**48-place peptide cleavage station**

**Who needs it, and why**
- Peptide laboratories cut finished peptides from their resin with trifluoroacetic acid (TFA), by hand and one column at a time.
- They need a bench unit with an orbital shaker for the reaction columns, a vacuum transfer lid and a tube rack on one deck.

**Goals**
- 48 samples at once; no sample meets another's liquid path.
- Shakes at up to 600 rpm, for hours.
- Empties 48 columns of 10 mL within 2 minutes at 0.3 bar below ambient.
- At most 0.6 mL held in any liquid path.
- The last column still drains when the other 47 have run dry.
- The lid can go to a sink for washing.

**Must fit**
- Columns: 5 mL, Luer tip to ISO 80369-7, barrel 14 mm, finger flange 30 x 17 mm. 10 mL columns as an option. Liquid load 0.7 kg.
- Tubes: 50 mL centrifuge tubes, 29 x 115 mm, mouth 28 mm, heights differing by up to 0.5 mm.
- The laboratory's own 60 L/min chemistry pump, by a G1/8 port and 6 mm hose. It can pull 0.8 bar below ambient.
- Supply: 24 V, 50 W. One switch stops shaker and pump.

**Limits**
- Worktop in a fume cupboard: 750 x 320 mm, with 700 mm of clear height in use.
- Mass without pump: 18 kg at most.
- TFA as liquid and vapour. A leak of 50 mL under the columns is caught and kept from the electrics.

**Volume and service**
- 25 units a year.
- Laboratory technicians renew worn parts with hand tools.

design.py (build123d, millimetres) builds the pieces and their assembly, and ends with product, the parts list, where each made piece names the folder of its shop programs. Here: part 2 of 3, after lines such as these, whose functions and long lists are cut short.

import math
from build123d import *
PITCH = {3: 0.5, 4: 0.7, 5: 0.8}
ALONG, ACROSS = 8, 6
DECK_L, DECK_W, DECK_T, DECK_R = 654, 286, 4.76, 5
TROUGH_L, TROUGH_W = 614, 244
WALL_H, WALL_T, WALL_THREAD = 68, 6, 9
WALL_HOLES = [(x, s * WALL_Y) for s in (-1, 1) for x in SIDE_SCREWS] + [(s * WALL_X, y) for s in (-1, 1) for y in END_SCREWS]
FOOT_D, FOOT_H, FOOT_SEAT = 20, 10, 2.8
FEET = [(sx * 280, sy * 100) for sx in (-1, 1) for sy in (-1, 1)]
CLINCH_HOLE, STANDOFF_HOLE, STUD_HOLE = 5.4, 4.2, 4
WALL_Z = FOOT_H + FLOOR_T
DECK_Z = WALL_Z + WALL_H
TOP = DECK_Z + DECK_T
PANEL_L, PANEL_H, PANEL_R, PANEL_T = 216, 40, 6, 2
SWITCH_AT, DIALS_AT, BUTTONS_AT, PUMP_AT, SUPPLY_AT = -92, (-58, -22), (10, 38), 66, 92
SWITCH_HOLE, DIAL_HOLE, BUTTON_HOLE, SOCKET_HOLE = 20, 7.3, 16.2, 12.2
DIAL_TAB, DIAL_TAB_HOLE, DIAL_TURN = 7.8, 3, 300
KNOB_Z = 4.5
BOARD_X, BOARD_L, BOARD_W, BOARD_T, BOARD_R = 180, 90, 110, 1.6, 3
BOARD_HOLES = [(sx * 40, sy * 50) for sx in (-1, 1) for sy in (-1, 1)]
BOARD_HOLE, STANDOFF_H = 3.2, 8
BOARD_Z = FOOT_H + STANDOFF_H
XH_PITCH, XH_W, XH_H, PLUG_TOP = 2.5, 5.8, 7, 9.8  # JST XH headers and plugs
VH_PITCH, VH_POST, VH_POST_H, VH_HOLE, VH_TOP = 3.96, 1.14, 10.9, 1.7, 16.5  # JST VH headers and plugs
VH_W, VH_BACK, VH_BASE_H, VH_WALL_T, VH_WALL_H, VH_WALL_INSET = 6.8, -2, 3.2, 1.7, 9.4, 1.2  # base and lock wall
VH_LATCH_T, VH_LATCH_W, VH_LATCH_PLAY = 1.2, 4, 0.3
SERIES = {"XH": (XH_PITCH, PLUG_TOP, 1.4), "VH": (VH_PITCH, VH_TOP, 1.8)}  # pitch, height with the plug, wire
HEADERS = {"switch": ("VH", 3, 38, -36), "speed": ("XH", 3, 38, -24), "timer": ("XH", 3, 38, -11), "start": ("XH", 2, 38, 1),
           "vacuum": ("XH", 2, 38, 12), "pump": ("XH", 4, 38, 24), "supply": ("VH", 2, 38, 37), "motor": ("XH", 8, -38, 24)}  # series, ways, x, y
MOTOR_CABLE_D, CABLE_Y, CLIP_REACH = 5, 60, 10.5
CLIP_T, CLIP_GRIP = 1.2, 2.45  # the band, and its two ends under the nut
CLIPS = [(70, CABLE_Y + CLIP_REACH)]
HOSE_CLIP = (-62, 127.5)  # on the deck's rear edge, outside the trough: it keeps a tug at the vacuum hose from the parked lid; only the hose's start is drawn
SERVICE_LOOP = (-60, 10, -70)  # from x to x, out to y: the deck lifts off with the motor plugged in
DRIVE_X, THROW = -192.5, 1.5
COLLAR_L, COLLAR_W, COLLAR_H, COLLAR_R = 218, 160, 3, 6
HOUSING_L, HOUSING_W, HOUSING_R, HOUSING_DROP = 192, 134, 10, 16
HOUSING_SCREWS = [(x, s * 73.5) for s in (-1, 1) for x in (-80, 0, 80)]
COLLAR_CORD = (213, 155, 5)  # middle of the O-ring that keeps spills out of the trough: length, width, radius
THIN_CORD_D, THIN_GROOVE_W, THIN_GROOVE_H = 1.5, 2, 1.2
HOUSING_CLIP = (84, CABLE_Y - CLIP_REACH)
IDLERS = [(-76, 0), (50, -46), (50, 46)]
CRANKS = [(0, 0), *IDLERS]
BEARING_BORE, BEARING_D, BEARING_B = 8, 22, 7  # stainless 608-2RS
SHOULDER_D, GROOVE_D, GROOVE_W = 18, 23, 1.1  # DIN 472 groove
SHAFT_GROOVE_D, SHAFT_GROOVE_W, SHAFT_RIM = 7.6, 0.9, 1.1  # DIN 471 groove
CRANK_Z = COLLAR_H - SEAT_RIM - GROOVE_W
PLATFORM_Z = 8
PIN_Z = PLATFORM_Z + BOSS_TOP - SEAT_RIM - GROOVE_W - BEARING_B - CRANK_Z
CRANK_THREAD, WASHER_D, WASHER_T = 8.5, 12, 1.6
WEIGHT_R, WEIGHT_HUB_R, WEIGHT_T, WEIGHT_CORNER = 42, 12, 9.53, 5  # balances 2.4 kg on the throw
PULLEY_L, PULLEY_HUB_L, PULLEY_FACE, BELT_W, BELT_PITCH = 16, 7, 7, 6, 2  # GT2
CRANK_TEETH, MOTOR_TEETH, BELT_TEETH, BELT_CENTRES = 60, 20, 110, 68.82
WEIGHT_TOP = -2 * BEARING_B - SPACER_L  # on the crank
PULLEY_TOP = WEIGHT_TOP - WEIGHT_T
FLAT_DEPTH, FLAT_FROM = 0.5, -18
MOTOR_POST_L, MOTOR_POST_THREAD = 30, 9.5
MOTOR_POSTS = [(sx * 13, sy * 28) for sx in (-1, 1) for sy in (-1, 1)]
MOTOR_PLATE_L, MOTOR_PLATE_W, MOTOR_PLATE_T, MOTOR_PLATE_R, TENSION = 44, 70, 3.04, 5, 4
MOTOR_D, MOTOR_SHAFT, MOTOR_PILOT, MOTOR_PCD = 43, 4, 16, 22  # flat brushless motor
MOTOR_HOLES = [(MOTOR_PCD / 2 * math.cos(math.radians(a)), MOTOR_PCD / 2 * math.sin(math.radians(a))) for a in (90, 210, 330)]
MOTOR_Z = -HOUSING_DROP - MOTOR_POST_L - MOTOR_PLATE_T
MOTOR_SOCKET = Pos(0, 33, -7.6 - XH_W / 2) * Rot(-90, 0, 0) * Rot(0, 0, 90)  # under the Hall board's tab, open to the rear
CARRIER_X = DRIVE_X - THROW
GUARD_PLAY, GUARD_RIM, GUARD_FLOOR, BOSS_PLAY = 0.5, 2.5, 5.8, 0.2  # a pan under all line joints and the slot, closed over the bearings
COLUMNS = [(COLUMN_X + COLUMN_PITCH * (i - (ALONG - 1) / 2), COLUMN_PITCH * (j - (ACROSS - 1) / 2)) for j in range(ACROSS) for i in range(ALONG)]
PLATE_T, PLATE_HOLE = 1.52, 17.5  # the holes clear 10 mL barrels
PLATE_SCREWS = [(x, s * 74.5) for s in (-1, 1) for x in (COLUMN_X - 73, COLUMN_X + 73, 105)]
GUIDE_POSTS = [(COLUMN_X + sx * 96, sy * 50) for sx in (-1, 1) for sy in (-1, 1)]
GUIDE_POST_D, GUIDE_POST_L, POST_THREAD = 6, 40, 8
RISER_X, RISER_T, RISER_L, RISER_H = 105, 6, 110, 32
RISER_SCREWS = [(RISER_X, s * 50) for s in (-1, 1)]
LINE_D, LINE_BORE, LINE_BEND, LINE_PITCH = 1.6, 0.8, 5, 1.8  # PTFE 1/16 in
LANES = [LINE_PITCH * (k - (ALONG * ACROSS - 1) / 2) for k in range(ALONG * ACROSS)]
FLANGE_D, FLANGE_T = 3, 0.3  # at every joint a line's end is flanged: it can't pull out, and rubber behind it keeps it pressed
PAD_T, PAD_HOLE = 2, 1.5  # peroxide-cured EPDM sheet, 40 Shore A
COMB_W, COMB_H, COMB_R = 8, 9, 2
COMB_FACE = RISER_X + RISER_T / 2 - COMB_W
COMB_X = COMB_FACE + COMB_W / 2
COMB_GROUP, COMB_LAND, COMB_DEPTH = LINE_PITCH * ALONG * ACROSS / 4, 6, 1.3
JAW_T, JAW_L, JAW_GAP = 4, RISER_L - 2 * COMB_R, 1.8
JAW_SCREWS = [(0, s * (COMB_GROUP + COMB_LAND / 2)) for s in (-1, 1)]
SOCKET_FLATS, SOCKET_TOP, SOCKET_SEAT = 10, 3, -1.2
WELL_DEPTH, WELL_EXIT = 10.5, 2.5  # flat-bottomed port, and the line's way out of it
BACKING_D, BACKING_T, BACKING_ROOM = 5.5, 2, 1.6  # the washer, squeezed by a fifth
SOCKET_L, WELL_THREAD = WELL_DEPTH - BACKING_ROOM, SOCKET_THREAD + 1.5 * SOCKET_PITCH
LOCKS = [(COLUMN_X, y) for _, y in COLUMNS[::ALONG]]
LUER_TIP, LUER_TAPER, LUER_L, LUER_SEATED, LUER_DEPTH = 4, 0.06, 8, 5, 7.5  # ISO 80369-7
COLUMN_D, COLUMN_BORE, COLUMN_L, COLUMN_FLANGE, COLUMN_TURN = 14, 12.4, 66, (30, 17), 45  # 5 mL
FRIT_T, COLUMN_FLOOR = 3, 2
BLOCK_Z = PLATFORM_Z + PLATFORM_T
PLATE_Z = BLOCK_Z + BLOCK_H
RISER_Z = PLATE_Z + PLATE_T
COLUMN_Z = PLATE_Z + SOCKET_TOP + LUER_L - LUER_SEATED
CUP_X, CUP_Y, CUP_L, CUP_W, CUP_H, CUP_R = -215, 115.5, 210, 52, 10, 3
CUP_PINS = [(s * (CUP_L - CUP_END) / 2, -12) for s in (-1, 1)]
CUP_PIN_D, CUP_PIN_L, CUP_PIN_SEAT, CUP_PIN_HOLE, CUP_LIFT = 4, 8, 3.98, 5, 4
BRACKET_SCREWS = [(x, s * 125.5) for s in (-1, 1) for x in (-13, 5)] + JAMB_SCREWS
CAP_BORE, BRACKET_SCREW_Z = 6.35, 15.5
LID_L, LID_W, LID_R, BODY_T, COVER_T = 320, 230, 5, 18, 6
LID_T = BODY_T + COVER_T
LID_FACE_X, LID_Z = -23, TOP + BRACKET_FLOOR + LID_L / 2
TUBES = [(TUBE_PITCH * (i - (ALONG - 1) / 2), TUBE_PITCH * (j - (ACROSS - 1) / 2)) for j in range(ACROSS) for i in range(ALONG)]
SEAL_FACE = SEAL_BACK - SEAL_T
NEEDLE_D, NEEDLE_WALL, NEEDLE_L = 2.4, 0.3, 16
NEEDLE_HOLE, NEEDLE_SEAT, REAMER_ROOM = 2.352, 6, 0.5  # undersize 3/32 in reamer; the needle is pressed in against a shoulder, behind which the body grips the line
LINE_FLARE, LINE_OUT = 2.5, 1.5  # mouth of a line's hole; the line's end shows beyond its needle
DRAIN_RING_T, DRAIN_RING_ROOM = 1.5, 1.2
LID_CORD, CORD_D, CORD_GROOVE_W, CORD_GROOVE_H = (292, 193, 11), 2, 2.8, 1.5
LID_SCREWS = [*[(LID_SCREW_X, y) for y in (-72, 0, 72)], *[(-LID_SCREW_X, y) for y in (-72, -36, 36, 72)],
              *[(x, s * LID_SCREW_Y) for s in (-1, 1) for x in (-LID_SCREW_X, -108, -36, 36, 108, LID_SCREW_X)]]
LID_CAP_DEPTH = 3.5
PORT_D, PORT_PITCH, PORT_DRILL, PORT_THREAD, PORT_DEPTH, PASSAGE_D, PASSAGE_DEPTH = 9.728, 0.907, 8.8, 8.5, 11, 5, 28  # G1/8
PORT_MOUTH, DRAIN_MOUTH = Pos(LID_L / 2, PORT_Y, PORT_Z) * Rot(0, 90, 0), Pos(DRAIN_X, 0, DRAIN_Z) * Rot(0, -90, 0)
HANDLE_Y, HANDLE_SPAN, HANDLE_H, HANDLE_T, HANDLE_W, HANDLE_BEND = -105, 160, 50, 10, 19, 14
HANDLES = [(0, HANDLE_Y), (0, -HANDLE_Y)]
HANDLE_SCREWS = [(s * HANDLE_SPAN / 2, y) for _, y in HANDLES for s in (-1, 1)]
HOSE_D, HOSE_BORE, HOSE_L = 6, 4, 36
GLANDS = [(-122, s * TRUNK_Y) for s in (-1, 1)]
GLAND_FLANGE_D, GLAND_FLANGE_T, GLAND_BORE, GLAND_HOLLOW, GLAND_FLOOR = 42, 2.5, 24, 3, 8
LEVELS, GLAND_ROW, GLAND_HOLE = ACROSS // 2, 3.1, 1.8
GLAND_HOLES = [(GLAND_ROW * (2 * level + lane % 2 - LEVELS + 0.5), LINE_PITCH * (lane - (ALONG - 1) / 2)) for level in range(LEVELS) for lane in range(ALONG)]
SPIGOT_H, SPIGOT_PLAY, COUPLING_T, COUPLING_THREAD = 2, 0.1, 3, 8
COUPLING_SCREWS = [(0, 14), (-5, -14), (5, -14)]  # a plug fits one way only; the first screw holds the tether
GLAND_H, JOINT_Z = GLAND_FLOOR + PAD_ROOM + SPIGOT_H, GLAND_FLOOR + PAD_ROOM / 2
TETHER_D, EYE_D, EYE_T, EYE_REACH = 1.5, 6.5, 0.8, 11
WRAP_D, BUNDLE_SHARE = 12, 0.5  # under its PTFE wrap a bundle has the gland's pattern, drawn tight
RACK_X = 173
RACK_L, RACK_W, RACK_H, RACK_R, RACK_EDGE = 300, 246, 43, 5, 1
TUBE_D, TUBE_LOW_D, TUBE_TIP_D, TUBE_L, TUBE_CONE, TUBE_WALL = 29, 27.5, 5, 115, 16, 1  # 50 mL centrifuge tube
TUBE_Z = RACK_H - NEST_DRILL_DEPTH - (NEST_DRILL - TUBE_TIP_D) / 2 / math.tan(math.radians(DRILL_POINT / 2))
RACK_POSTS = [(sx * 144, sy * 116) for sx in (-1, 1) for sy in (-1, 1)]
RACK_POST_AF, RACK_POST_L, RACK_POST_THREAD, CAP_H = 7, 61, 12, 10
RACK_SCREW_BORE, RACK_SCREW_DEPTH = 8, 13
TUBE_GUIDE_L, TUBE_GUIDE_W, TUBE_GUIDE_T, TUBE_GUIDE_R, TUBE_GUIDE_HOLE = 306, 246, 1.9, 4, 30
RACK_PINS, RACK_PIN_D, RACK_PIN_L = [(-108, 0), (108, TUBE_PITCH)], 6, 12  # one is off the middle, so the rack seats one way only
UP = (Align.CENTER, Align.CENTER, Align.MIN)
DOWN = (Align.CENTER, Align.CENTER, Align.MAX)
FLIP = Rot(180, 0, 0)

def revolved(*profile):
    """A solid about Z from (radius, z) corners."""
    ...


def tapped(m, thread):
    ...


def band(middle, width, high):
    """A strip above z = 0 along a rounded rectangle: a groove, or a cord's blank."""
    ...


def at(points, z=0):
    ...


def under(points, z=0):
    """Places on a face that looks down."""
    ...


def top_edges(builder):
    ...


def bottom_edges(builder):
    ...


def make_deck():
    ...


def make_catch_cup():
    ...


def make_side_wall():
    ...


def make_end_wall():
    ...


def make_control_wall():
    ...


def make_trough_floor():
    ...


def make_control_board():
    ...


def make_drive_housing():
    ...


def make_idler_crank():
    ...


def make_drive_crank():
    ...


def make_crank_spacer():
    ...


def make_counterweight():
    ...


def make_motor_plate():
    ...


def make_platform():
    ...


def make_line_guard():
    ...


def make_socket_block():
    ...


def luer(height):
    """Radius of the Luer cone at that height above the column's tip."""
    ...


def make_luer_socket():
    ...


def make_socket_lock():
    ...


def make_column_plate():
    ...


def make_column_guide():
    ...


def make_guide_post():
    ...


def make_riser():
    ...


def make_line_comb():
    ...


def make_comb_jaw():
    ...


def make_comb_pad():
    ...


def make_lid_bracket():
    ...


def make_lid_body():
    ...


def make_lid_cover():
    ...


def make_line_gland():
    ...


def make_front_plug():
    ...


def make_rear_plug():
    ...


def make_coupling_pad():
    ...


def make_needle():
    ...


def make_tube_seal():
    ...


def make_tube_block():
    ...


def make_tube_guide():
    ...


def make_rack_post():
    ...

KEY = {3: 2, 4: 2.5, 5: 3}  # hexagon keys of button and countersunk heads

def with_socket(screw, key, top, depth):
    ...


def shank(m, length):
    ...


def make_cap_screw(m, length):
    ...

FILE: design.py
def make_button_screw(m, length):
    head, high = 0.95 * m, 0.55 * m
    with BuildPart() as screw:
        with BuildSketch(Plane.XZ):
            with BuildLine():
                Polyline((0.42 * m, high), (0, high), *shank(m, length), (m / 2, 0), (head, 0), (head, 0.08 * m))
                RadiusArc((head, 0.08 * m), (0.42 * m, high), -m)
            make_face()
        revolve(axis=Axis.Z)
    return with_socket(screw.part, KEY[m], high, 0.35 * m)


def make_crank_screw():
    """ISO 7380-2 M4 x 8: its flange spans a bearing's bore."""
    with BuildPart() as screw:
        add(make_button_screw(4, 8))
        Cylinder(9.4 / 2, 0.7, align=UP)
    return screw.part


def make_countersunk_screw(m, length):
    return with_socket(revolved(*shank(m, length), (m / 2, -0.62 * m), (1.12 * m, 0), (0, 0)), KEY[m], 0, 0.44 * m)


def make_set_screw(m, length):
    return with_socket(revolved(*shank(m, length), (m / 2, 0), (0, 0)), m / 2, 0, 0.39 * length)


def make_ring(bore, outside, high):
    with BuildPart() as ring:
        Cylinder(outside / 2, high, align=UP)
        Hole(bore / 2)
    return ring.part


def make_bearing_inner():
    with BuildPart() as ring:
        add(make_ring(BEARING_BORE, 12.5, BEARING_B))
        chamfer([e for e in ring.edges().filter_by(GeomType.CIRCLE) if e.radius == BEARING_BORE / 2], 0.3)
    return ring.part


def make_bearing_outer():
    with BuildPart() as ring:
        add(make_ring(13, BEARING_D, BEARING_B))
        chamfer(top_edges(ring) + bottom_edges(ring), 0.3)
        with Locations((0, 0, 0), (0, 0, BEARING_B)):  # the seals lie below the faces
            Cylinder(19.2 / 2, 0.8, mode=Mode.SUBTRACT)
    return ring.part


def make_circlip():
    outer, lug, wide, hole, gap = GROOVE_D / 2, 4.2, 2.5, 2, 5.1
    reach, across = outer - lug + hole, gap / 2 + hole
    turn = math.asin(across / reach)
    with BuildPart() as ring:
        with BuildSketch():
            Circle(outer + wide)
            with Locations((0, -0.2 * wide)):
                Circle(outer - 0.8 * wide, mode=Mode.SUBTRACT)
            with Locations(Rot(0, 0, math.degrees(turn))), Locations((-gap / 4, -outer)):
                Rectangle(2 * hole + gap / 2, 2 * lug)
            mirror(about=Plane.YZ)
            Circle(outer, mode=Mode.INTERSECT)
            Rectangle(gap, 2 * outer, align=(Align.CENTER, Align.MAX), mode=Mode.SUBTRACT)
            with Locations([(s * across, -reach * math.cos(turn)) for s in (-1, 1)]):
                Circle(hole / 2, mode=Mode.SUBTRACT)
        extrude(amount=1)
    return ring.part


def make_shaft_circlip():
    inner, lug, wide, hole, lug_w, gap = SHAFT_GROOVE_D / 2, 3.2, 1.5, 1.2, 2.4, 1.8
    across = (gap + lug_w) / 2
    with BuildPart() as ring:
        with BuildSketch() as flat:
            with Locations((0, 0.2 * wide)):
                Circle(inner + 0.8 * wide)
            with Locations([(s * across, -0.6 * inner) for s in (-1, 1)]):
                Rectangle(lug_w, inner + lug, align=(Align.CENTER, Align.MAX))
            Circle(inner + lug, mode=Mode.INTERSECT)
            Circle(inner, mode=Mode.SUBTRACT)
            Rectangle(gap, inner + 2 * lug, align=(Align.CENTER, Align.MAX), mode=Mode.SUBTRACT)
            fillet(flat.vertices(), 0.15 * wide)
            with Locations([(s * across, -math.sqrt((inner + lug - hole) ** 2 - across ** 2)) for s in (-1, 1)]):
                Circle(hole / 2, mode=Mode.SUBTRACT)
        extrude(amount=0.8)
    return ring.part


def make_pin(d, length):
    with BuildPart() as pin:
        Cylinder(d / 2, length, align=UP)
        chamfer(pin.edges().filter_by(GeomType.CIRCLE), d / 10)
    return pin.part


def make_tether_eye():
    """The rope leaves its crimped barrel along +x."""
    barrel = TETHER_D + 2 * EYE_T
    with BuildPart() as eye:
        with BuildSketch():
            Circle(EYE_D / 2)
            Rectangle(EYE_D, barrel - EYE_T, align=(Align.MIN, Align.CENTER))
            Circle(1.6, mode=Mode.SUBTRACT)
        extrude(amount=EYE_T)
        with Locations(Pos(EYE_REACH, 0, EYE_T + TETHER_D / 2) * Rot(0, 90, 0)):
            Cylinder(barrel / 2 - 0.1, 6, align=DOWN)
            Cylinder(TETHER_D / 2, 5, align=DOWN, mode=Mode.SUBTRACT)
    return eye.part


def make_clinch_nut():
    return revolved((2, -0.9), (CLINCH_HOLE / 2, -0.9), (CLINCH_HOLE / 2, 0), (3.95, 0), (3.95, 2), (2, 2))


def make_stud():
    return revolved((0, 0), (2, 0), (2, 11.52), (1.55, 12), (0, 12))


def make_lock_nut():
    with BuildPart() as nut:
        add(hexagon_blank(7, 0, 3.2))
        add(revolved((0, 3.2), (3.3, 3.2), (3.3, 4.5), (2.8, 5), (0, 5)))
        Hole(4 / 2)
    return nut.part


def make_hexagon_standoff(length):
    """M4, 7 across flats, with an 8 long stud below z = 0."""
    with BuildPart() as standoff:
        Cylinder(4.13, length, align=UP)
        chamfer(standoff.edges().filter_by(GeomType.CIRCLE), 0.56)
        with BuildSketch():
            RegularPolygon(3.5, 6, major_radius=False, rotation=30)
        extrude(amount=length, mode=Mode.INTERSECT)
        with Locations((0, 0, length)):
            Cylinder(2, 8, align=DOWN, mode=Mode.SUBTRACT)
        add(revolved((0, -8), (1.58, -8), (2, -7.58), (2, -1.05), (1.545, -1.05), (1.545, 0), (0, 0)))
    return standoff.part


def make_foot():
    with BuildPart() as foot:
        Cone(8.5, FOOT_D / 2, FOOT_H, align=DOWN)
        fillet(bottom_edges(foot), 1.1)
        with Locations(Pos(0, 0, -FOOT_H) * FLIP):
            CounterBoreHole(2.15, 4.5, FOOT_H - FOOT_SEAT)
        with Locations((0, 0, -FOOT_SEAT)):
            Cylinder(5.3, 1, align=UP, mode=Mode.SUBTRACT)
    return foot.part


def make_foot_washer():
    return revolved((2.15, -FOOT_SEAT), (5.3, -FOOT_SEAT), (5.3, 1 - FOOT_SEAT), (2.15, 1 - FOOT_SEAT))


def make_cable_clip(d=MOTOR_CABLE_D):
    t, end = CLIP_T, 15.5
    r, bend = (d + t) / 2, 1 + t / 2
    low, high = r + t / 2, CLIP_GRIP - t / 2
    fall = math.asin((low - high - bend) / (r + bend))
    knee = (r + bend) * math.cos(fall)
    with BuildPart() as clip:
        with BuildLine(Plane.XZ) as path:
            Line((end, t / 2), (0, t / 2))
            CenterArc((0, low), r, -90, -270 - math.degrees(fall))
            CenterArc((knee, high + bend), bend, 180 - math.degrees(fall), 90 + math.degrees(fall))
            Line((knee, high), (end, high))
        with BuildSketch(Plane((end, 0, t / 2), (0, 1, 0), (-1, 0, 0))):
            Rectangle(10, t)
        sweep(path=path.line)
        with Locations((CLIP_REACH, 0)):
            Hole(2.2)
    return clip.part


# ---------------------------------------------------------------- Bought: belt and motor

def pitch_radius(teeth):
    return teeth * BELT_PITCH / (2 * math.pi)


def make_pulley(teeth, bore, hub, flange, screw):
    """Hub from z = 0, teeth above it; set screws along x and y."""
    outside = pitch_radius(teeth) - 0.254
    with BuildSketch() as groove:
        Polygon((0.3, 0.65), (-0.75, 0.56), (-0.75, -0.56), (0.3, -0.65), align=None)
        fillet(groove.vertices().sort_by(Axis.X)[:2], 0.5)
    with BuildPart() as pulley:
        Cylinder(hub / 2, PULLEY_HUB_L, align=UP)
        with Locations((0, 0, PULLEY_HUB_L), (0, 0, PULLEY_L - 1)):
            Cylinder(flange / 2, 1, align=UP)
        with BuildSketch(Plane.XY.offset(PULLEY_HUB_L + 1)):
            Circle(outside)
            with PolarLocations(outside, teeth):
                add(groove.sketch, mode=Mode.SUBTRACT)
        extrude(amount=PULLEY_FACE)
        Hole(bore / 2)
        with Locations([Pos(0, 0, PULLEY_HUB_L / 2) * Rot(0, 0, turn) * Rot(0, 90, 0) for turn in (0, 90)]):
            Cylinder(screw / 2, hub, align=UP, mode=Mode.SUBTRACT)
    return pulley.part


def make_belt():
    r1, r2 = pitch_radius(CRANK_TEETH), pitch_radius(MOTOR_TEETH)
    lean = math.asin((r1 - r2) / BELT_CENTRES)
    run, wrap = BELT_CENTRES * math.cos(lean), r2 * (math.pi - 2 * lean)

    def along(s, h):
        """s along the loop from the top of the crank's pulley, h outside the pitch line."""
        if s < run:
            return (r1 + h) * math.sin(lean) + s * math.cos(lean), (r1 + h) * math.cos(lean) - s * math.sin(lean)
        if s < run + wrap:
            t = math.pi / 2 - lean - (s - run) / r2
            return BELT_CENTRES + (r2 + h) * math.cos(t), (r2 + h) * math.sin(t)
        if s < 2 * run + wrap:
            s -= run + wrap
            return BELT_CENTRES + (r2 + h) * math.sin(lean) - s * math.cos(lean), -(r2 + h) * math.cos(lean) - s * math.sin(lean)
        t = lean - math.pi / 2 - (s - 2 * run - wrap) / r1
        return (r1 + h) * math.cos(t), (r1 + h) * math.sin(t)

    back, land = 0.376, 0.254
    tooth = [(-0.68, 0), (-0.48, 0.47), (-0.22, 0.7), (0.22, 0.7), (0.48, 0.47), (0.68, 0)]
    with BuildPart() as belt:
        with BuildSketch():
            with BuildLine():
                a, b = along(0, back), along(run, back)
                Line(a, b)
                ThreePointArc(b, (BELT_CENTRES + r2 + back, 0), (b[0], -b[1]))
                Line((b[0], -b[1]), (a[0], -a[1]))
                ThreePointArc((a[0], -a[1]), (-r1 - back, 0), a)
            make_face()
            Polygon(*[along((k + 0.5) * BELT_PITCH + u, -land - depth) for k in range(BELT_TEETH) for u, depth in tooth][::-1], align=None, mode=Mode.SUBTRACT)
        extrude(amount=BELT_W / 2, both=True)
    return belt.part


def make_motor_stator():
    """The mounting face is z = 0; the Hall board's tab carries the socket, toward +y."""
    with BuildPart() as stator:
        add(revolved((2.1, 1.5), (MOTOR_PILOT / 2, 1.5), (MOTOR_PILOT / 2, 0), (15, 0), (15, -6), (MOTOR_D / 2, -6), (MOTOR_D / 2, -7.6), (18, -7.6), (18, -15.5), (2.1, -15.5)))
        with Locations((0, 26, -6.8)):
            Box(16, 16, 1.6)
        with Locations((0, 36.5, -6.8)):
            Box(24, 7, 1.6)
        with Locations(MOTOR_SOCKET):
            add(make_header(8))
        with Locations(at(MOTOR_HOLES)):
            Cylinder(3 / 2, 6, align=DOWN, mode=Mode.SUBTRACT)
    return stator.part


def make_motor_rotor():
    r = MOTOR_SHAFT / 2
    with BuildPart() as rotor:
        add(revolved((0, 20), (r - 0.3, 20), (r, 19.7), (r, -16), (18.5, -16), (18.5, -8.2), (MOTOR_D / 2, -8.2), (MOTOR_D / 2, -17), (MOTOR_D / 2 - 1, -18), (0, -18)))
        with Locations((r - FLAT_DEPTH, 0, 4)):
            Box(MOTOR_SHAFT, MOTOR_SHAFT, 20, align=(Align.MIN, Align.CENTER, Align.MIN), mode=Mode.SUBTRACT)
    return rotor.part


# ---------------------------------------------------------------- Bought: controls and plugs; the panel's back is z = 0
# They have their catalogue mounting sizes; unused tags, solder eyes and inserts are left off

def make_panel_nut(m, flats, high):
    with BuildPart() as nut:
        with BuildSketch():
            RegularPolygon(flats / 2, 6, major_radius=False)
            Circle(m / 2, mode=Mode.SUBTRACT)
        extrude(amount=high)
    return nut.part


SWITCH_TAGS = [(0, -3.5, -20), (0, 3.5, -20)]
DIAL_TAGS = [(x, -17.5, -3.5) for x in (-5, 0, 5)]
BUTTON_TAGS = [(-4, 0, -31), (4, 0, -31)]
PUMP_TAGS = [(-2.7, 0, -10), (2.7, 0, -10)]
SUPPLY_TAGS = [(0, 0, -16.5), (0, -4, -16.5)]


def make_switch_body():
    r = SWITCH_HOLE / 2 - 0.15
    with BuildPart() as body:
        with Locations((0, 0, PANEL_T)):
            Cylinder(11.5, 2, align=UP)
            fillet(top_edges(body), 1)
            Cylinder(r, 14, align=DOWN)
        with BuildSketch(Plane.XZ):  # sprung wings snap behind the panel
            Polygon((r - 1, 0), (r - 1, -11), (r - 0.2, -11), (r + 0.7, 0), align=None)
            mirror(about=Plane.YZ)
        extrude(amount=2.5, both=True)
        with Locations((0, 0, PANEL_T)):
            Sphere(8.5, mode=Mode.SUBTRACT)
        with Locations(SWITCH_TAGS):
            Box(4.8, 0.8, 8.5, align=UP)
    return body.part


def make_switch_rocker():
    with BuildPart() as rocker:
        with Locations(Rot(10, 0, 0)):
            Sphere(8.3)
            with Locations((0, 0, -4)):
                Box(20, 20, 10, align=DOWN, mode=Mode.SUBTRACT)
            for side, align in ((1, Align.MIN), (-1, Align.MAX)):
                with Locations(Pos(0, 0, 1.8) * Rot(side * 10, 0, 0)):
                    Box(25, 25, 16, align=(Align.CENTER, align, Align.MIN), mode=Mode.SUBTRACT)
    return rocker.part


def make_dial_body():
    with BuildPart() as body:
        Cylinder(8.25, 8.5, align=DOWN)
        Cylinder(3.5, 7, align=UP)
        with Locations((0, -6.25, -2.6)):
            Box(14, 12.5, 1.4)
        with Locations(DIAL_TAGS):
            Box(2.2, 17.5, 0.5, align=(Align.CENTER, Align.MIN, Align.CENTER))
        with Locations((DIAL_TAB, 0, 0.5)):
            Box(0.9, 2.4, 2)
        with Locations((0, 0, -1.5)):
            Cylinder(3.06, 9, align=UP, mode=Mode.SUBTRACT)
    return body.part


def make_dial_shaft():
    with BuildPart() as shaft:
        add(revolved((0, -1.4), (3, -1.4), (3, 16.5), (2.5, 17), (0, 17)))
        with Locations((0, -1.5, 8)):
            Box(6, 3, 10, align=(Align.CENTER, Align.MAX, Align.MIN), mode=Mode.SUBTRACT)
    return shaft.part


def make_knob():
    with BuildPart() as knob:
        add(revolved((7, 0), (10, 0), (10, 15.4), (9.4, 16), (0, 16), (0, 13), (3.03, 13), (3.03, 2.5), (7, 2.5)))
        with BuildSketch(Plane.XY.offset(1.5)):  # knurl
            with PolarLocations(10, 24, 7.5):
                Rectangle(0.6, 0.6, rotation=45)
        extrude(amount=12, mode=Mode.SUBTRACT)
        with Locations(Pos(0, 0, 6) * Rot(90, 0, 0)):
            Cylinder(3 / 2, 10, align=UP, mode=Mode.SUBTRACT)
        with Locations((0, 10, 16)):  # pointer mark
            Box(0.8, 12, 0.6, mode=Mode.SUBTRACT)
    return knob.part


def make_button_body():
    with BuildPart() as body:
        with Locations((0, 0, PANEL_T)):
            add(revolved((0, -26), (7, -26), (7, -15), (8, -15), (8, 0), (9, 0), (9, 1.2), (8.2, 2), (6.1, 2), (6.1, -3.1), (0, -3.1)))
        with Locations(BUTTON_TAGS):
            Box(0.5, 2.8, 7, align=UP)
    return body.part


def make_button_cap():
    with BuildPart() as cap:
        with Locations((0, 0, PANEL_T - 0.5)):
            Cylinder(6, 2.8, align=UP)
        fillet(top_edges(cap), 0.25)
    return cap.part


def make_pump_socket():
    with BuildPart() as socket:
        add(revolved((0, -6.5), (6, -6.5), (6, -2), (7.5, -2), (7.5, 0), (6, 0), (6, 9.1), (5.6, 9.5), (4.8, 9.5), (4.8, 1), (0, 1)))
        with Locations(PUMP_TAGS):
            Cylinder(0.5, 17.5, align=UP)
        with Locations((0, 4.8, 1)):  # key slot
            Box(2.2, 1.2, 9, align=UP, mode=Mode.SUBTRACT)
    return socket.part


def make_supply_socket():
    with BuildPart() as socket:
        with Locations((0, 0, PANEL_T)):
            add(revolved((0, -14), (6, -14), (6, 0), (6.9, 0), (6.9, 1.5), (6.4, 2), (3.15, 2), (3.15, -8), (1.2, -8), (1.2, 1), (0, 1)))
        with Locations(SUPPLY_TAGS):
            Box(2.2, 0.4, 4.5, align=UP)
    return socket.part


def make_header(ways):
    """The ways run along y; the slot in one wall keys the plug."""
    length = XH_PITCH * (ways + 1)
    with BuildPart() as header:
        Box(XH_W, length, XH_H, align=UP)
        with Locations((0, 0, 2)):
            Box(XH_W - 1.6, length - 1.6, XH_H, align=UP, mode=Mode.SUBTRACT)
        with Locations((XH_W / 2, 0, 3)):
            Box(2, 1.5, XH_H, align=UP, mode=Mode.SUBTRACT)
    return header.part


def make_plug(ways):
    length = XH_PITCH * (ways + 1)
    with BuildPart() as plug:
        with Locations((0, 0, 2)):
            Box(XH_W - 1.7, length - 1.7, PLUG_TOP - 2, align=UP)
        with Locations((0, 0, PLUG_TOP)):
            Box(XH_W, length, 1, align=DOWN)
        with Locations((XH_W / 2 - 0.7, 0, 3.5)):
            Box(1.2, 1.3, PLUG_TOP - 4, align=UP)
    return plug.part


def make_power_header(ways):
    """The ways run along y, with posts in the end ones; the lock wall keys the plug."""
    length = VH_PITCH * ways
    with BuildPart() as header:
        with Locations((VH_BACK, 0)):
            Box(VH_W, length, VH_BASE_H, align=(Align.MIN, Align.CENTER, Align.MIN))
            Box(VH_WALL_T, length - 2 * VH_WALL_INSET, VH_WALL_H, align=(Align.MAX, Align.CENTER, Align.MIN))
        with GridLocations(0, length - VH_PITCH, 1, 2):
            Box(VH_POST, VH_POST, VH_POST_H, align=UP)
    return header.part


def make_power_plug(ways):
    """Its latch reaches over the header's lock wall; the barb is left off."""
    length, reach = VH_PITCH * ways, VH_WALL_T + VH_LATCH_PLAY
    with BuildPart() as plug:
        with Locations((VH_BACK, 0, VH_BASE_H)):
            Box(VH_W, length, VH_TOP - VH_BASE_H, align=(Align.MIN, Align.CENTER, Align.MIN))
        with GridLocations(0, VH_PITCH, 1, ways):
            Box(VH_POST, VH_POST, VH_POST_H + VH_LATCH_PLAY, align=UP, mode=Mode.SUBTRACT)
        with Locations((VH_BACK, 0, VH_POST_H)):
            Box(reach, VH_LATCH_W, VH_LATCH_T, align=(Align.MAX, Align.CENTER, Align.MIN))
        with Locations((VH_BACK - reach, 0, VH_TOP)):
            Box(VH_LATCH_T, VH_LATCH_W, VH_WALL_H, align=(Align.MAX, Align.CENTER, Align.MAX))
    return plug.part


# ---------------------------------------------------------------- Bought: fluid parts and labware

def make_drain_plug():
    """G1/8, shaped as DIN 908; it seals finger tight on its rubber ring. The collar's underside is z = 0."""
    r, run_out, lead = PORT_D / 2, -1.5 * PORT_PITCH, 0.7 * PORT_PITCH
    neck = r - 0.8 * PORT_PITCH
    return with_socket(revolved((0, -8), (r - lead, -8), (r, lead - 8), (r, run_out), (neck, run_out), (neck, 0), (7, 0), (7, 2.5), (6.5, 3), (0, 3)), 5, 3, 5)


def make_column():
    r, bore = COLUMN_D / 2, COLUMN_BORE / 2
    with BuildPart() as column:
        with BuildSketch(Plane.XY.offset(COLUMN_L)):  # finger flange
            Ellipse(COLUMN_FLANGE[0] / 2, COLUMN_FLANGE[1] / 2)
            Circle(bore, mode=Mode.SUBTRACT)
        extrude(amount=-1.5)
        add(revolved((1, -LUER_L), (luer(0), -LUER_L), (luer(LUER_L), 0), (r - 1, 0), (r, 1), (r, COLUMN_L), (bore, COLUMN_L), (bore, COLUMN_FLOOR), (1, COLUMN_FLOOR / 2)))
    return column.part


def make_frit():
    with BuildPart() as frit:
        Cylinder(COLUMN_BORE / 2, FRIT_T, align=UP)
    return frit.part


def make_tube():
    r, low, tip, neck = TUBE_D / 2, TUBE_LOW_D / 2, TUBE_TIP_D / 2, TUBE_D / 2 - 0.5
    ridges = [p for z in (TUBE_L - 10, TUBE_L - 6.5, TUBE_L - 3) for p in ((neck, z - 0.9), (r + 0.6, z), (neck, z + 0.9))]  # cap thread
    return revolved((0, 0), (tip, 0), (low, TUBE_CONE), (r, TUBE_L - 13), *ridges, (neck, TUBE_L), (neck - TUBE_WALL, TUBE_L),
                    (low - TUBE_WALL, TUBE_CONE + 0.4), (tip - 0.5, TUBE_WALL), (0, TUBE_WALL))


def make_handle():
    x, z = HANDLE_SPAN / 2, HANDLE_H - HANDLE_T / 2
    with BuildPart() as handle:
        with BuildLine(Plane.XZ) as path:
            FilletPolyline((-x, 0), (-x, z), (x, z), (x, 0), radius=HANDLE_BEND)
        with BuildSketch():
            with Locations((-x, 0)):
                SlotOverall(HANDLE_W, HANDLE_T, rotation=90)
        sweep(path=path.line)
        with Locations(under([(-x, 0), (x, 0)])):
            add(tapped(5, 12), mode=Mode.SUBTRACT)
    return handle.part


def hexagon_blank(flats, low, high):
    with BuildPart() as blank:
        with Locations((0, 0, low)):
            Cylinder(0.59 * flats, high - low, align=UP)
        chamfer(blank.edges().filter_by(GeomType.CIRCLE), 0.08 * flats)
        with BuildSketch(Plane.XY.offset(low)):
            RegularPolygon(flats / 2, 6, major_radius=False)
        extrude(amount=high - low, mode=Mode.INTERSECT)
    return blank.part


def make_fitting_body():
    with BuildPart() as body:
        add(hexagon_blank(14, 0, 6))
        Cylinder(PORT_D / 2, 7, align=DOWN)
        Cylinder(5, 15, align=UP)
        with Locations((0, 0, 15)):
            CounterBoreHole(HOSE_BORE / 2, HOSE_D / 2, 7)
    return body.part


def make_fitting_nut():
    with BuildPart() as nut:
        add(hexagon_blank(12, 8, 20))
        Cylinder(5, 15, align=UP, mode=Mode.SUBTRACT)
        Hole(HOSE_D / 2)
    return nut.part

def laid_o_ring(middle, d):
    """An O-ring as it lies in a groove round a rectangle."""
    with BuildPart() as cord:
        with Locations((0, 0, -d / 2)):
            add(band(middle, d, d))
        fillet(cord.edges().filter_by(Axis.Z, reverse=True), 0.48 * d)
    return cord.part


def make_cover_seal():
    return laid_o_ring(LID_CORD, CORD_D)


def make_collar_seal():
    return laid_o_ring(COLLAR_CORD, THIN_CORD_D)


def make_o_ring(bore, cord):
    with BuildPart() as ring:
        Torus((bore + cord) / 2, cord / 2)
    return ring.part


# ---------------------------------------------------------------- Where the groups stand

DRIVE = Pos(DRIVE_X, 0, TOP)
SHAFT = DRIVE * Pos(0, 0, CRANK_Z)
MOTOR = DRIVE * Pos(BELT_CENTRES, 0, MOTOR_Z)
CARRIER = Pos(CARRIER_X, 0, TOP)
LID = Pos(LID_FACE_X, 0, LID_Z) * Rot(0, -90, 0)
PORT = LID * PORT_MOUTH * Rot(0, 0, 30)
DRAIN = LID * DRAIN_MOUTH * Pos(0, 0, DRAIN_RING_ROOM)
COUPLINGS = [LID * Pos(x, y, BODY_T) * Rot(0, 0, turn) for (x, y), turn in zip(GLANDS, (0, 180))]
JAW = CARRIER * Pos(COMB_FACE - JAW_GAP, 0, RISER_Z + RISER_H + COMB_H / 2) * Rot(0, -90, 0)
COMB_EYES = [CARRIER * Pos(x, y, RISER_Z + RISER_H + COMB_H) * Rot(0, 0, turn) for (x, y), turn in zip(RISER_SCREWS, (90, -90))]
PLUG_EYES = [coupling * Pos(*COUPLING_SCREWS[0], GLAND_H + COUPLING_T) * Rot(0, 0, turn) for coupling, turn in zip(COUPLINGS, (0, 180))]
CUP = Pos(CUP_X, CUP_Y, TOP)
RACK = Pos(RACK_X, 0, TOP)
PANEL = Plane.YZ.offset(TROUGH_L / 2 - WALL_T).location * Pos(0, WALL_Z + WALL_H / 2)
BOARD = Pos(BOARD_X, 0, BOARD_Z)
CRANK_PULLEY = SHAFT * Pos(0, 0, PULLEY_TOP - PULLEY_L) * Rot(0, 0, 180)
MOTOR_PULLEY = SHAFT * Pos(BELT_CENTRES, 0, PULLEY_TOP - PULLEY_L)


def put(frame, points, z, piece, turn=Location()):
    return [frame * Pos(x, y, z) * turn * piece for x, y in points]


def headers_of(ways, series="XH"):
    return [(x, y) for *kind, x, y in HEADERS.values() if kind == [series, ways]]


def set_screw_places(pulley, bore, length):
    """The first bears on the shaft's flat, the second on its round."""
    return [pulley * Pos(0, 0, PULLEY_HUB_L / 2) * Rot(0, 0, turn) * Rot(0, 90, 0) * Pos(0, 0, bore / 2 - sunk + length) for turn, sunk in ((0, FLAT_DEPTH), (90, 0))]


# ---------------------------------------------------------------- Lines and wires

def stations(body, frame, points):
    """Cable stations on a body, from (point, direction) pairs in a group's coordinates."""
    turn = Rot(*frame.orientation)
    return [[body, [round(c, 2) for c in (frame * Pos(p)).position], [round(c, 3) for c in (turn * Pos(Vector(d).normalized())).position]] for p, d in points]


def bent(corners, radius):
    """Points and directions of a run that is straight between its corners and bent round them."""
    corners = [Vector(c) for c in corners]
    ways = [(b - a).normalized() for a, b in zip(corners, corners[1:])]
    run = [(corners[0], ways[0])]
    for corner, before, after in zip(corners[1:], ways, ways[1:]):
        reach = radius * math.tan(math.radians(before.get_angle(after) / 2))
        run += [(corner - before * reach, before), (corner + after * reach, after)]
    return run + [(corners[-1], ways[-1])]


# Middle of the front bundle's slack loop, from the comb to the lid, and of its tether; the rear ones are their mirror images.
# The lines have 245 to 285 between comb and plug, and need 170 to 200 with the lid lifted and turned; the tether has 203 and needs 188
LOOP = [(-93.5, -25, 167), (-93, -33, 187), (-86, -49, 204), (-82, -68, 216), (-94, -85, 210), (-106, -91, 190), (-109, -105, 172), (-95, -126, 164),
        (-76, -123, 151), (-69, -105, 135), (-69, -90, 125), (-68, -78, 125), (-57.5, -72, 127)]
TETHER = [(-85, -32, 179), (-74, -39, 202), (-67, -61, 219), (-69, -82, 210), (-79, -86, 183), (-84, -76, 155), (-77, -63, 142), (-64, -58, 148)]
LOOP_TWIST, WRAP_FROM, WRAP_TO = 110, 0.76, 0.94  # degrees; shares of the loop's length
LOOP_STATIONS = [(0.12, 2, "carrier"), (0.22, 1.3, "carrier"), (0.32, 1, "carrier"), (0.42, 1, "carrier"), (0.51, 1.2, "carrier"), (0.6, 1.3, "lid"), (0.68, 1.2, "lid"),
                 (WRAP_FROM, 1, "lid"), ((WRAP_FROM + WRAP_TO) / 2, 1, "lid"), (WRAP_TO, 1, "lid")]  # share of the length, spread of the lines, body


def loop_path(side):
    return Edge.make_spline([Vector(x, -side * y, z) for x, y, z in LOOP], [Vector(0, 0, 1), Vector(1, 0, 0)], scale=False)


def way_of(k):
    """Line k's bundle, and its level and lane in the lid, where each line leaves its level from the edge, so that none crosses another."""
    row, place = divmod(k, ALONG)
    side, level = (-1, row) if row < LEVELS else (1, ACROSS - 1 - row)
    return side, level, place if (level == 0) == (side < 0) else ALONG - 1 - place


def outer_line(k):
    """From column k's socket under the block, up the riser, through comb and loop, to its flange in the plug."""
    side, level, lane = way_of(k)
    u, v = GLAND_HOLES[ALONG * level + lane]
    rank = ALONG // 2 * (2 * (LEVELS - level) - 1 - lane % 2) + (3, 1, 2, 0)[lane // 2]  # in the comb, from its middle
    (x, y), comb_x, own = COLUMNS[k], COMB_FACE + COMB_DEPTH - LINE_D / 2, LANES[ALONG * LEVELS + (rank if side > 0 else -1 - rank)]

    # Under the block a line crosses to its own lane above the others, and then drops onto the guard; on the riser the outer ones step aside for the jaw's screws
    upper, lower, comb_z = PLATE_Z - WELL_DEPTH - LINE_BEND, BLOCK_Z + GUARD_FLOOR + LINE_PITCH / 2, RISER_Z + RISER_H
    drop = [(x + 4 * LINE_BEND, own, lower), (comb_x, own, lower)] if k % ALONG < ALONG - 1 else [(comb_x, own, upper)]
    comb_y = own + side * COMB_LAND * (abs(own) > COMB_GROUP)
    aside = [(comb_x, own, RISER_Z + LINE_BEND), (comb_x, comb_y, comb_z - LINE_BEND)] if comb_y != own else []
    corners = [(x, y, PLATE_Z - SOCKET_L - FLANGE_T), (x, y, upper), (x + 1.6 * LINE_BEND, own, upper), *drop, *aside, (comb_x, comb_y, comb_z + COMB_H)]
    run = stations("carrier", CARRIER, bent(corners, LINE_BEND))

    path, flat, last = loop_path(side), Vector(0, -side, 0), 0
    for t, spread, body in LOOP_STATIONS:
        way = path % t
        flat = (flat - way * flat.dot(way)).normalized().rotate(Axis((0, 0, 0), way), side * LOOP_TWIST * (t - last))
        run += stations(body, Location(), [(path @ t + (flat * u + flat.cross(way) * v) * BUNDLE_SHARE * spread, way)])
        last = t

    plug = [((u, v, z), (0, 0, -1)) for z in (GLAND_H + COUPLING_T, JOINT_Z + FLANGE_T)]
    return {"d": LINE_D, "finish": "white plastic", "through": run + stations("lid", LID * Pos(*GLANDS[side > 0], BODY_T), plug)}


def inner_line(k):
    """From its flange in the gland along trunk and branch, and out of needle k."""
    side, level, lane = way_of(k)
    gland, needle, z = Vector(GLANDS[side > 0]) + Vector(GLAND_HOLES[ALONG * level + lane]), Vector(TUBES[k]), BODY_T - 1 - LINE_PITCH * (LEVELS - 1 - level)
    trunk = [(Vector(needle.X, gland.Y), z)] if k % ALONG else []
    corners = [(gland, BODY_T + JOINT_Z - FLANGE_T), (gland, z), *trunk, (needle, z), (needle, NEEDLE_SEAT - NEEDLE_L - LINE_OUT)]
    return {"d": LINE_D, "finish": "white plastic", "through": stations("lid", LID, bent([p + Vector(0, 0, z) for p, z in corners], LINE_BEND))}


def tether(side):
    """Coated stainless rope from the comb's screw to the plug's."""
    start, end = ([(eyes[side > 0] * Pos(x, 0, EYE_T + TETHER_D / 2)).position for x in (EYE_REACH, EYE_REACH + 1)] for eyes in (COMB_EYES, PLUG_EYES))
    path = Edge.make_spline([start[0], *[Vector(x, -side * y, z) for x, y, z in TETHER], end[0]], [start[1] - start[0], end[0] - end[1]], scale=False)
    shares = [k / 14 for k in range(15)]
    return {"d": TETHER_D, "finish": "black plastic", "through": [stations("carrier" if t < 0.5 else "lid", Location(), [(path @ t, path % t)])[0] for t in shares]}


def bundle_wrap(side):
    """PTFE tape round a bundle's end: the lines bend as one at the plug."""
    path = loop_path(side)
    return {"d": WRAP_D, "finish": "white plastic", "through": stations("lid", Location(), [(path @ t, path % t) for t, _, _ in LOOP_STATIONS if t >= WRAP_FROM])}


def lead(header, place, tags, way=(0, 0, -1)):
    """One wire from each tag of a control to its way in the board's plug."""
    series, ways, x, y = HEADERS[header]
    pitch, top, d = SERIES[series]
    wires = []
    for k, (tag, colour) in enumerate(zip(tags, ("red", "yellow", "blue") if len(tags) == 3 else ("red", "blue"))):
        start = stations("frame", PANEL * Pos(place, 0), [(tag, way)])
        end = stations("frame", BOARD, [((x, y + pitch * (ways - 1) * (k / (len(tags) - 1) - 0.5), BOARD_T + top), (0, 0, -1))])
        crest = stations("frame", BOARD, [((x + 16, (2 * end[0][1][1] + place) / 3, BOARD_T + top + 16), (-1, (y - place) / 45, 0))])
        wires.append({"d": d, "finish": f"{colour} plastic", "through": start + crest + end})
    return wires


def motor_cable():
    """From the motor up to the housing's clip, round the service loop to the floor's clip, and on to the board."""
    *_, x, y = HEADERS["motor"]
    start, plug = (MOTOR * MOTOR_SOCKET * Pos(0, 0, PLUG_TOP)).position, (BOARD * Pos(x, y, BOARD_T + PLUG_TOP)).position
    high, low = TOP - HOUSING_DROP - CLIP_T - MOTOR_CABLE_D / 2, WALL_Z + CLIP_T + MOTOR_CABLE_D / 2
    left, right, front = SERVICE_LOOP
    corners = [start, (start.X, CABLE_Y, start.Z), (start.X - 16, CABLE_Y, high), (left, CABLE_Y, high), (left, front, low), (right, front, low), (right, CABLE_Y, low),
               (plug.X - 56, CABLE_Y, low), (plug.X - 38, plug.Y + 16, plug.Z + 22), (plug.X, plug.Y, plug.Z + 22), plug]
    return {"d": MOTOR_CABLE_D, "finish": "grey plastic", "through": stations("frame", Location(), bent(corners, 3.4 * MOTOR_CABLE_D))}


# ---------------------------------------------------------------- Names for the product's lists

def copies(name, count, first=1):
    return [f"{name}-{k}" for k in range(first, first + count)]


def made(folder, material, finish, **more):
    return {"folder": folder, "material": material, "finish": finish, **more}


def standard(name):
    return {"bought": name, "finish": "stainless steel"}


def unit(name, material, finish, grams, *threads, **more):
    return {"bought": name, "material": material, "finish": finish, "grams": grams, **({"threads": list(threads)} if threads else {}), **more}


def thread(male, d, start, end, pitch=None):
    """Along z between two heights, or between two points."""
    start, end = [[0, 0, p] if isinstance(p, (int, float)) else list(p) for p in (start, end)]
    return {"male": male, "d": d, "pitch": pitch or PITCH[d], "from": start, "to": end}


def step(names, way=None, travel=None, **more):
    return {"put": [names] if isinstance(names, str) else names, **({"from": way, "travel": travel} if way else {}), **more}


def bearing(k):
    return [f"Bearing outer ring-{k}", f"Bearing inner ring-{k}"]


def crank_body(k):
    """What turns with crank k: 1 is driven, 2 to 4 are the idlers."""
    ends = ["Crank washer-1", "Crank screw-1"] if k == 1 else [f"Shaft circlip-{k + 3}"]
    return [*[f"Bearing inner ring-{k + n}" for n in (0, 4, 8)], f"Shaft circlip-{k}", *ends]


if __name__ == "__main__":
    here = Location()
    side_wall, end_wall = make_side_wall(), make_end_wall()
    button_3x8, button_4x8, cap_3x20 = make_button_screw(3, 8), make_button_screw(4, 8), make_cap_screw(3, 20)
    inner, outer, circlip, shaft_circlip = make_bearing_inner(), make_bearing_outer(), make_circlip(), make_shaft_circlip()
    set_3x5, set_4x6, button_4x10 = make_set_screw(3, 5), make_set_screw(4, 6), make_button_screw(4, 10)
    button_3x10, flange, pad, eye = make_button_screw(3, 10), make_ring(LINE_BORE, FLANGE_D, FLANGE_T), make_coupling_pad(), make_tether_eye()
    gland, comb_screw = make_line_gland(), make_button_screw(3, 16)
    cable_clip, clip_turn = make_cable_clip(), Rot(0, 0, 90) * Pos(-CLIP_REACH, 0)
    dials, buttons = [(x, 0) for x in DIALS_AT], [(x, 0) for x in BUTTONS_AT]
    pins = [(x - THROW, y) for x, y in CRANKS]
    drive_end = PULLEY_TOP - PULLEY_L - WASHER_T
    guide_z, tube_guide_z = RISER_Z + GUIDE_POST_L, RACK_H + RACK_POST_L
    belt_z = PULLEY_TOP - 1 - PULLEY_FACE / 2

    assembly = Compound(children=[
        Pos(0, 0, FOOT_H) * make_trough_floor(),  # Trough floor-1
        *put(here, FEET, WALL_Z, make_clinch_nut()),  # Clinch nut
        *put(here, FEET, FOOT_H, make_foot()),  # Foot
        *put(here, FEET, FOOT_H, make_foot_washer()),  # Foot washer
        *put(here, FEET, FOOT_H - FOOT_SEAT, button_4x8, FLIP),  # Foot screw
        *[Rot(0, 0, turn) * Plane.XZ.offset(TROUGH_W / 2 - WALL_T).location * Pos(0, WALL_Z + WALL_H / 2) * side_wall for turn in (0, 180)],  # Side wall
        Rot(0, 0, 180) * PANEL * end_wall,  # End wall-1
        PANEL * make_control_wall(),  # Control wall-1
        *put(here, WALL_HOLES, FOOT_H, button_3x8, FLIP),  # Floor screw
        Pos(0, 0, DECK_Z) * make_deck(),  # Deck-1
        *put(here, WALL_HOLES, TOP - 0.09, make_countersunk_screw(3, 12)),  # Deck screw
        *put(RACK, RACK_PINS, -DECK_T, make_pin(RACK_PIN_D, RACK_PIN_L)),  # Rack pin
        *put(CUP, CUP_PINS, -DECK_T, make_pin(CUP_PIN_D, CUP_PIN_L)),  # Cup pin
        CUP * make_catch_cup(),  # Catch cup-1

        *put(BOARD, BOARD_HOLES, -STANDOFF_H, make_ring(3, STANDOFF_HOLE, STANDOFF_H)),  # Board standoff
        BOARD * make_control_board(),  # Control board-1
        *put(BOARD, BOARD_HOLES, BOARD_T, button_3x8),  # Board screw
        *put(BOARD, headers_of(2), BOARD_T, make_header(2)),  # Two-way header
        *put(BOARD, headers_of(3), BOARD_T, make_header(3)),  # Three-way header
        *put(BOARD, headers_of(8), BOARD_T, make_header(8)),  # Motor header
        *put(BOARD, headers_of(4), BOARD_T, make_header(4)),  # Pump header
        *put(BOARD, headers_of(2, "VH"), BOARD_T, make_power_header(2)),  # Supply header
        *put(BOARD, headers_of(3, "VH"), BOARD_T, make_power_header(3)),  # Switch header
        *put(BOARD, headers_of(2), BOARD_T, make_plug(2)),  # Two-way plug
        *put(BOARD, headers_of(3), BOARD_T, make_plug(3)),  # Three-way plug
        *put(BOARD, headers_of(8), BOARD_T, make_plug(8)),  # Motor plug
        *put(BOARD, headers_of(4), BOARD_T, make_plug(4)),  # Pump plug
        *put(BOARD, headers_of(2, "VH"), BOARD_T, make_power_plug(2)),  # Supply plug
        *put(BOARD, headers_of(3, "VH"), BOARD_T, make_power_plug(3)),  # Switch plug
        *put(here, CLIPS, WALL_Z, cable_clip, clip_turn),  # Cable clip
        *put(DRIVE, [HOUSING_CLIP], -HOUSING_DROP, cable_clip, FLIP * clip_turn),  # Cable clip
        *put(here, CLIPS, FOOT_H, make_stud()),  # Clip stud
        *put(here, CLIPS, WALL_Z + CLIP_GRIP, make_lock_nut()),  # Clip nut
        *put(DRIVE, [HOUSING_CLIP], -HOUSING_DROP - CLIP_GRIP, button_4x10, FLIP),  # Clip screw
        *put(here, [HOSE_CLIP], TOP, make_cable_clip(HOSE_D), Rot(0, 0, 180) * clip_turn),  # Hose clip
        *put(here, [HOSE_CLIP], TOP + CLIP_GRIP, button_4x8),  # Hose clip screw
        PANEL * Pos(SWITCH_AT, 0) * make_switch_body(),  # Main switch-1
        PANEL * Pos(SWITCH_AT, 0, PANEL_T) * make_switch_rocker(),  # Main switch rocker-1
        *put(PANEL, dials, 0, make_dial_body()),  # Potentiometer
        *put(PANEL, dials, 0, make_dial_shaft()),  # Potentiometer shaft
        *put(PANEL, dials, PANEL_T, make_panel_nut(7, 10, 2.5)),  # Potentiometer nut
        *put(PANEL, dials, KNOB_Z, make_knob()),  # Knob
        *put(PANEL, dials, KNOB_Z + 6, set_3x5, Rot(90, 0, 0) * Pos(0, 0, 6.5)),  # Knob screw
        *put(PANEL, buttons, 0, make_button_body()),  # Push button
        *put(PANEL, buttons, 0, make_button_cap()),  # Push button cap
        *put(PANEL, buttons, -3, make_panel_nut(16, 18, 3)),  # Push button nut
        PANEL * Pos(PUMP_AT, 0) * make_pump_socket(),  # Pump socket-1
        PANEL * Pos(PUMP_AT, 0, PANEL_T) * make_panel_nut(12, 14, 2),  # Pump socket nut-1
        PANEL * Pos(SUPPLY_AT, 0) * make_supply_socket(),  # Supply socket-1
        PANEL * Pos(SUPPLY_AT, 0, -4) * make_panel_nut(12, 14, 4),  # Supply socket nut-1

        DRIVE * make_drive_housing(),  # Drive housing-1
        DRIVE * Pos(0, 0, THIN_GROOVE_H / 2) * make_collar_seal(),  # Collar seal-1
        *put(DRIVE, HOUSING_SCREWS, COLLAR_H - 0.09, make_countersunk_screw(3, 8)),  # Housing screw
        *put(SHAFT, CRANKS, -2 * BEARING_B, outer),  # Bearing outer ring
        *put(SHAFT, CRANKS, -BEARING_B, outer),  # Bearing outer ring
        *put(SHAFT, pins, PIN_Z, outer),  # Bearing outer ring
        *put(SHAFT, CRANKS, -2 * BEARING_B, inner),  # Bearing inner ring
        *put(SHAFT, CRANKS, -BEARING_B, inner),  # Bearing inner ring
        *put(SHAFT, pins, PIN_Z, inner),  # Bearing inner ring
        *put(SHAFT, CRANKS, 0, circlip),  # Circlip
        *put(SHAFT, pins, PIN_Z + BEARING_B, circlip),  # Circlip
        *put(SHAFT, pins, PIN_Z + BEARING_B, shaft_circlip, Rot(0, 0, 180)),  # Shaft circlip
        *put(SHAFT, IDLERS, -2 * BEARING_B, shaft_circlip, FLIP),  # Shaft circlip
        *put(SHAFT, pins[1:], PIN_Z + BEARING_B / 2, make_o_ring(21.5, THIN_CORD_D)),  # Bearing cushion
        SHAFT * make_drive_crank(),  # Drive crank-1
        *put(SHAFT, IDLERS, 0, make_idler_crank()),  # Idler crank
        SHAFT * Pos(0, 0, WEIGHT_TOP) * make_crank_spacer(),  # Crank spacer-1
        SHAFT * Pos(0, 0, PULLEY_TOP) * make_counterweight(),  # Counterweight-1
        SHAFT * Pos(FLAT_DEPTH - BEARING_BORE / 2 - 8, 0, PULLEY_TOP + WEIGHT_T / 2) * Rot(0, -90, 0) * make_set_screw(4, 8),  # Counterweight screw-1
        CRANK_PULLEY * make_pulley(CRANK_TEETH, BEARING_BORE, 20, 42, 4),  # Crank pulley-1
        *[place * set_4x6 for place in set_screw_places(CRANK_PULLEY, BEARING_BORE, 6)],  # Crank pulley screw
        SHAFT * Pos(0, 0, drive_end) * make_ring(4.3, WASHER_D, WASHER_T),  # Crank washer-1
        SHAFT * Pos(0, 0, drive_end) * FLIP * make_crank_screw(),  # Crank screw-1
        SHAFT * Pos(0, 0, belt_z) * make_belt(),  # Belt-1
        *put(MOTOR, MOTOR_POSTS, MOTOR_PLATE_T + MOTOR_POST_L, make_hexagon_standoff(MOTOR_POST_L), FLIP),  # Motor post
        MOTOR * make_motor_plate(),  # Motor plate-1
        *put(MOTOR, MOTOR_POSTS, 0, button_4x10, FLIP),  # Motor plate screw
        MOTOR * make_motor_stator(),  # Motor stator-1
        MOTOR * make_motor_rotor(),  # Motor rotor-1
        MOTOR * MOTOR_SOCKET * make_plug(8),  # Motor lead plug-1
        *put(MOTOR, MOTOR_HOLES, MOTOR_PLATE_T, button_3x8),  # Motor screw
        MOTOR_PULLEY * make_pulley(MOTOR_TEETH, MOTOR_SHAFT, 14, 16, 3),  # Motor pulley-1
        *[place * set_3x5 for place in set_screw_places(MOTOR_PULLEY, MOTOR_SHAFT, 5)],  # Motor pulley screw

        CARRIER * Pos(0, 0, PLATFORM_Z) * make_platform(),  # Platform-1
        CARRIER * Pos(0, 0, BLOCK_Z) * make_line_guard(),  # Line guard-1
        CARRIER * Pos(0, 0, BLOCK_Z) * make_socket_block(),  # Socket block-1
        *put(CARRIER, COLUMNS, PLATE_Z - WELL_DEPTH, make_ring(PAD_HOLE, BACKING_D, BACKING_T)),  # Flange washer
        *put(CARRIER, COLUMNS, PLATE_Z - SOCKET_L - FLANGE_T, flange),  # Line flange
        *put(CARRIER, COLUMNS, PLATE_Z, make_luer_socket()),  # Luer socket
        *put(CARRIER, LOCKS, PLATE_Z + SOCKET_SEAT, make_socket_lock()),  # Socket lock
        CARRIER * Pos(0, 0, PLATE_Z) * make_column_plate(),  # Column plate-1
        *put(CARRIER, PLATE_SCREWS, RISER_Z, make_button_screw(3, 30)),  # Plate screw
        *put(CARRIER, GUIDE_POSTS, RISER_Z, make_guide_post()),  # Guide post
        CARRIER * Pos(RISER_X, 0, RISER_Z) * make_riser(),  # Riser-1
        *put(CARRIER, GUIDE_POSTS + RISER_SCREWS, PLATE_Z, button_3x8, FLIP),  # Post screw
        CARRIER * Pos(COMB_X, 0, RISER_Z + RISER_H) * make_line_comb(),  # Line comb-1
        *[place * eye for place in COMB_EYES + PLUG_EYES],  # Tether eye
        *[place * Pos(0, 0, EYE_T) * comb_screw for place in COMB_EYES],  # Comb screw
        JAW * Pos(0, 0, -PAD_T) * make_comb_pad(),  # Comb pad-1
        JAW * make_comb_jaw(),  # Comb jaw-1
        *put(JAW, JAW_SCREWS, JAW_T, button_3x10),  # Jaw screw
        CARRIER * Pos(0, 0, guide_z) * make_column_guide(),  # Column guide-1
        *put(CARRIER, GUIDE_POSTS, guide_z + PLATE_T, button_3x8),  # Guide screw
        *put(CARRIER, COLUMNS, COLUMN_Z, make_column(), Rot(0, 0, COLUMN_TURN)),  # Column
        *put(CARRIER, COLUMNS, COLUMN_Z + COLUMN_FLOOR, make_frit()),  # Frit

        Pos(0, 0, TOP) * make_lid_bracket(),  # Lid bracket-1
        *put(here, BRACKET_SCREWS, TOP + BRACKET_SCREW_Z, cap_3x20),  # Bracket screw
        LID * make_lid_body(),  # Lid body-1
        *put(LID, TUBES, NEEDLE_SEAT, make_needle()),  # Needle
        *put(LID, TUBES, SEAL_FACE, make_tube_seal()),  # Tube seal
        LID * Pos(0, 0, BODY_T - CORD_GROOVE_H / 2) * make_cover_seal(),  # Cover seal-1
        LID * Pos(0, 0, BODY_T) * make_lid_cover(),  # Lid cover-1
        *put(LID, LID_SCREWS, LID_CAP_DEPTH, cap_3x20, FLIP),  # Lid screw
        *put(LID, HANDLES, LID_T, make_handle()),  # Handle
        *put(LID, HANDLE_SCREWS, BODY_T + 0.1, make_countersunk_screw(5, 16), FLIP),  # Handle screw
        *[coupling * gland for coupling in COUPLINGS],  # Line gland
        *put(LID, GLANDS, BODY_T + GLAND_FLANGE_T + CORD_GROOVE_H / 2, make_o_ring(GLAND_FLANGE_D - 2 * CORD_D, CORD_D)),  # Gland seal
        *[coupling * Pos(0, 0, z) * pad for z in (JOINT_Z - PAD_T, JOINT_Z) for coupling in COUPLINGS],  # Coupling pad
        *[copy for z in (JOINT_Z - FLANGE_T, JOINT_Z) for coupling in COUPLINGS for copy in put(coupling, GLAND_HOLES, z, flange)],  # Line flange
        COUPLINGS[0] * Pos(0, 0, GLAND_H) * make_front_plug(),  # Front plug-1
        COUPLINGS[1] * Pos(0, 0, GLAND_H) * make_rear_plug(),  # Rear plug-1
        *[place * Pos(0, 0, EYE_T) * button_3x10 for place in PLUG_EYES],  # Coupling screw
        *[copy for coupling in COUPLINGS for copy in put(coupling, COUPLING_SCREWS[1:], GLAND_H + COUPLING_T, button_3x10)],  # Coupling screw
        DRAIN * Pos(0, 0, -DRAIN_RING_T) * make_ring(10, 14, DRAIN_RING_T),  # Drain seal-1
        DRAIN * make_drain_plug(),  # Drain plug-1
        PORT * make_fitting_body(),  # Vacuum fitting-1
        PORT * make_fitting_nut(),  # Vacuum fitting nut-1
        PORT * Pos(0, 0, 8) * make_ring(HOSE_BORE, HOSE_D, HOSE_L),  # Vacuum hose-1

        RACK * make_tube_block(),  # Tube block-1
        *put(RACK, RACK_POSTS, RACK_H, make_rack_post()),  # Rack post
        *put(RACK, RACK_POSTS, RACK_SCREW_DEPTH, make_cap_screw(4, 40), FLIP),  # Rack screw
        RACK * Pos(0, 0, tube_guide_z) * make_tube_guide(),  # Tube guide-1
        *put(RACK, RACK_POSTS, tube_guide_z + TUBE_GUIDE_T, make_hexagon_standoff(CAP_H), Rot(0, 0, 30)),  # Post cap
        *put(RACK, TUBES, TUBE_Z, make_tube()),  # Tube
    ])

    N = ALONG * ACROSS
    ALU, BLACK, STEEL = "aluminium 6061-T6", "black anodised", "stainless steel"
    ABOVE, BELOW, LEFT, RIGHT, FRONT, REAR = [0, 0, 1], [0, 0, -1], [-1, 0, 0], [1, 0, 0], [0, -1, 0], [0, 1, 0]
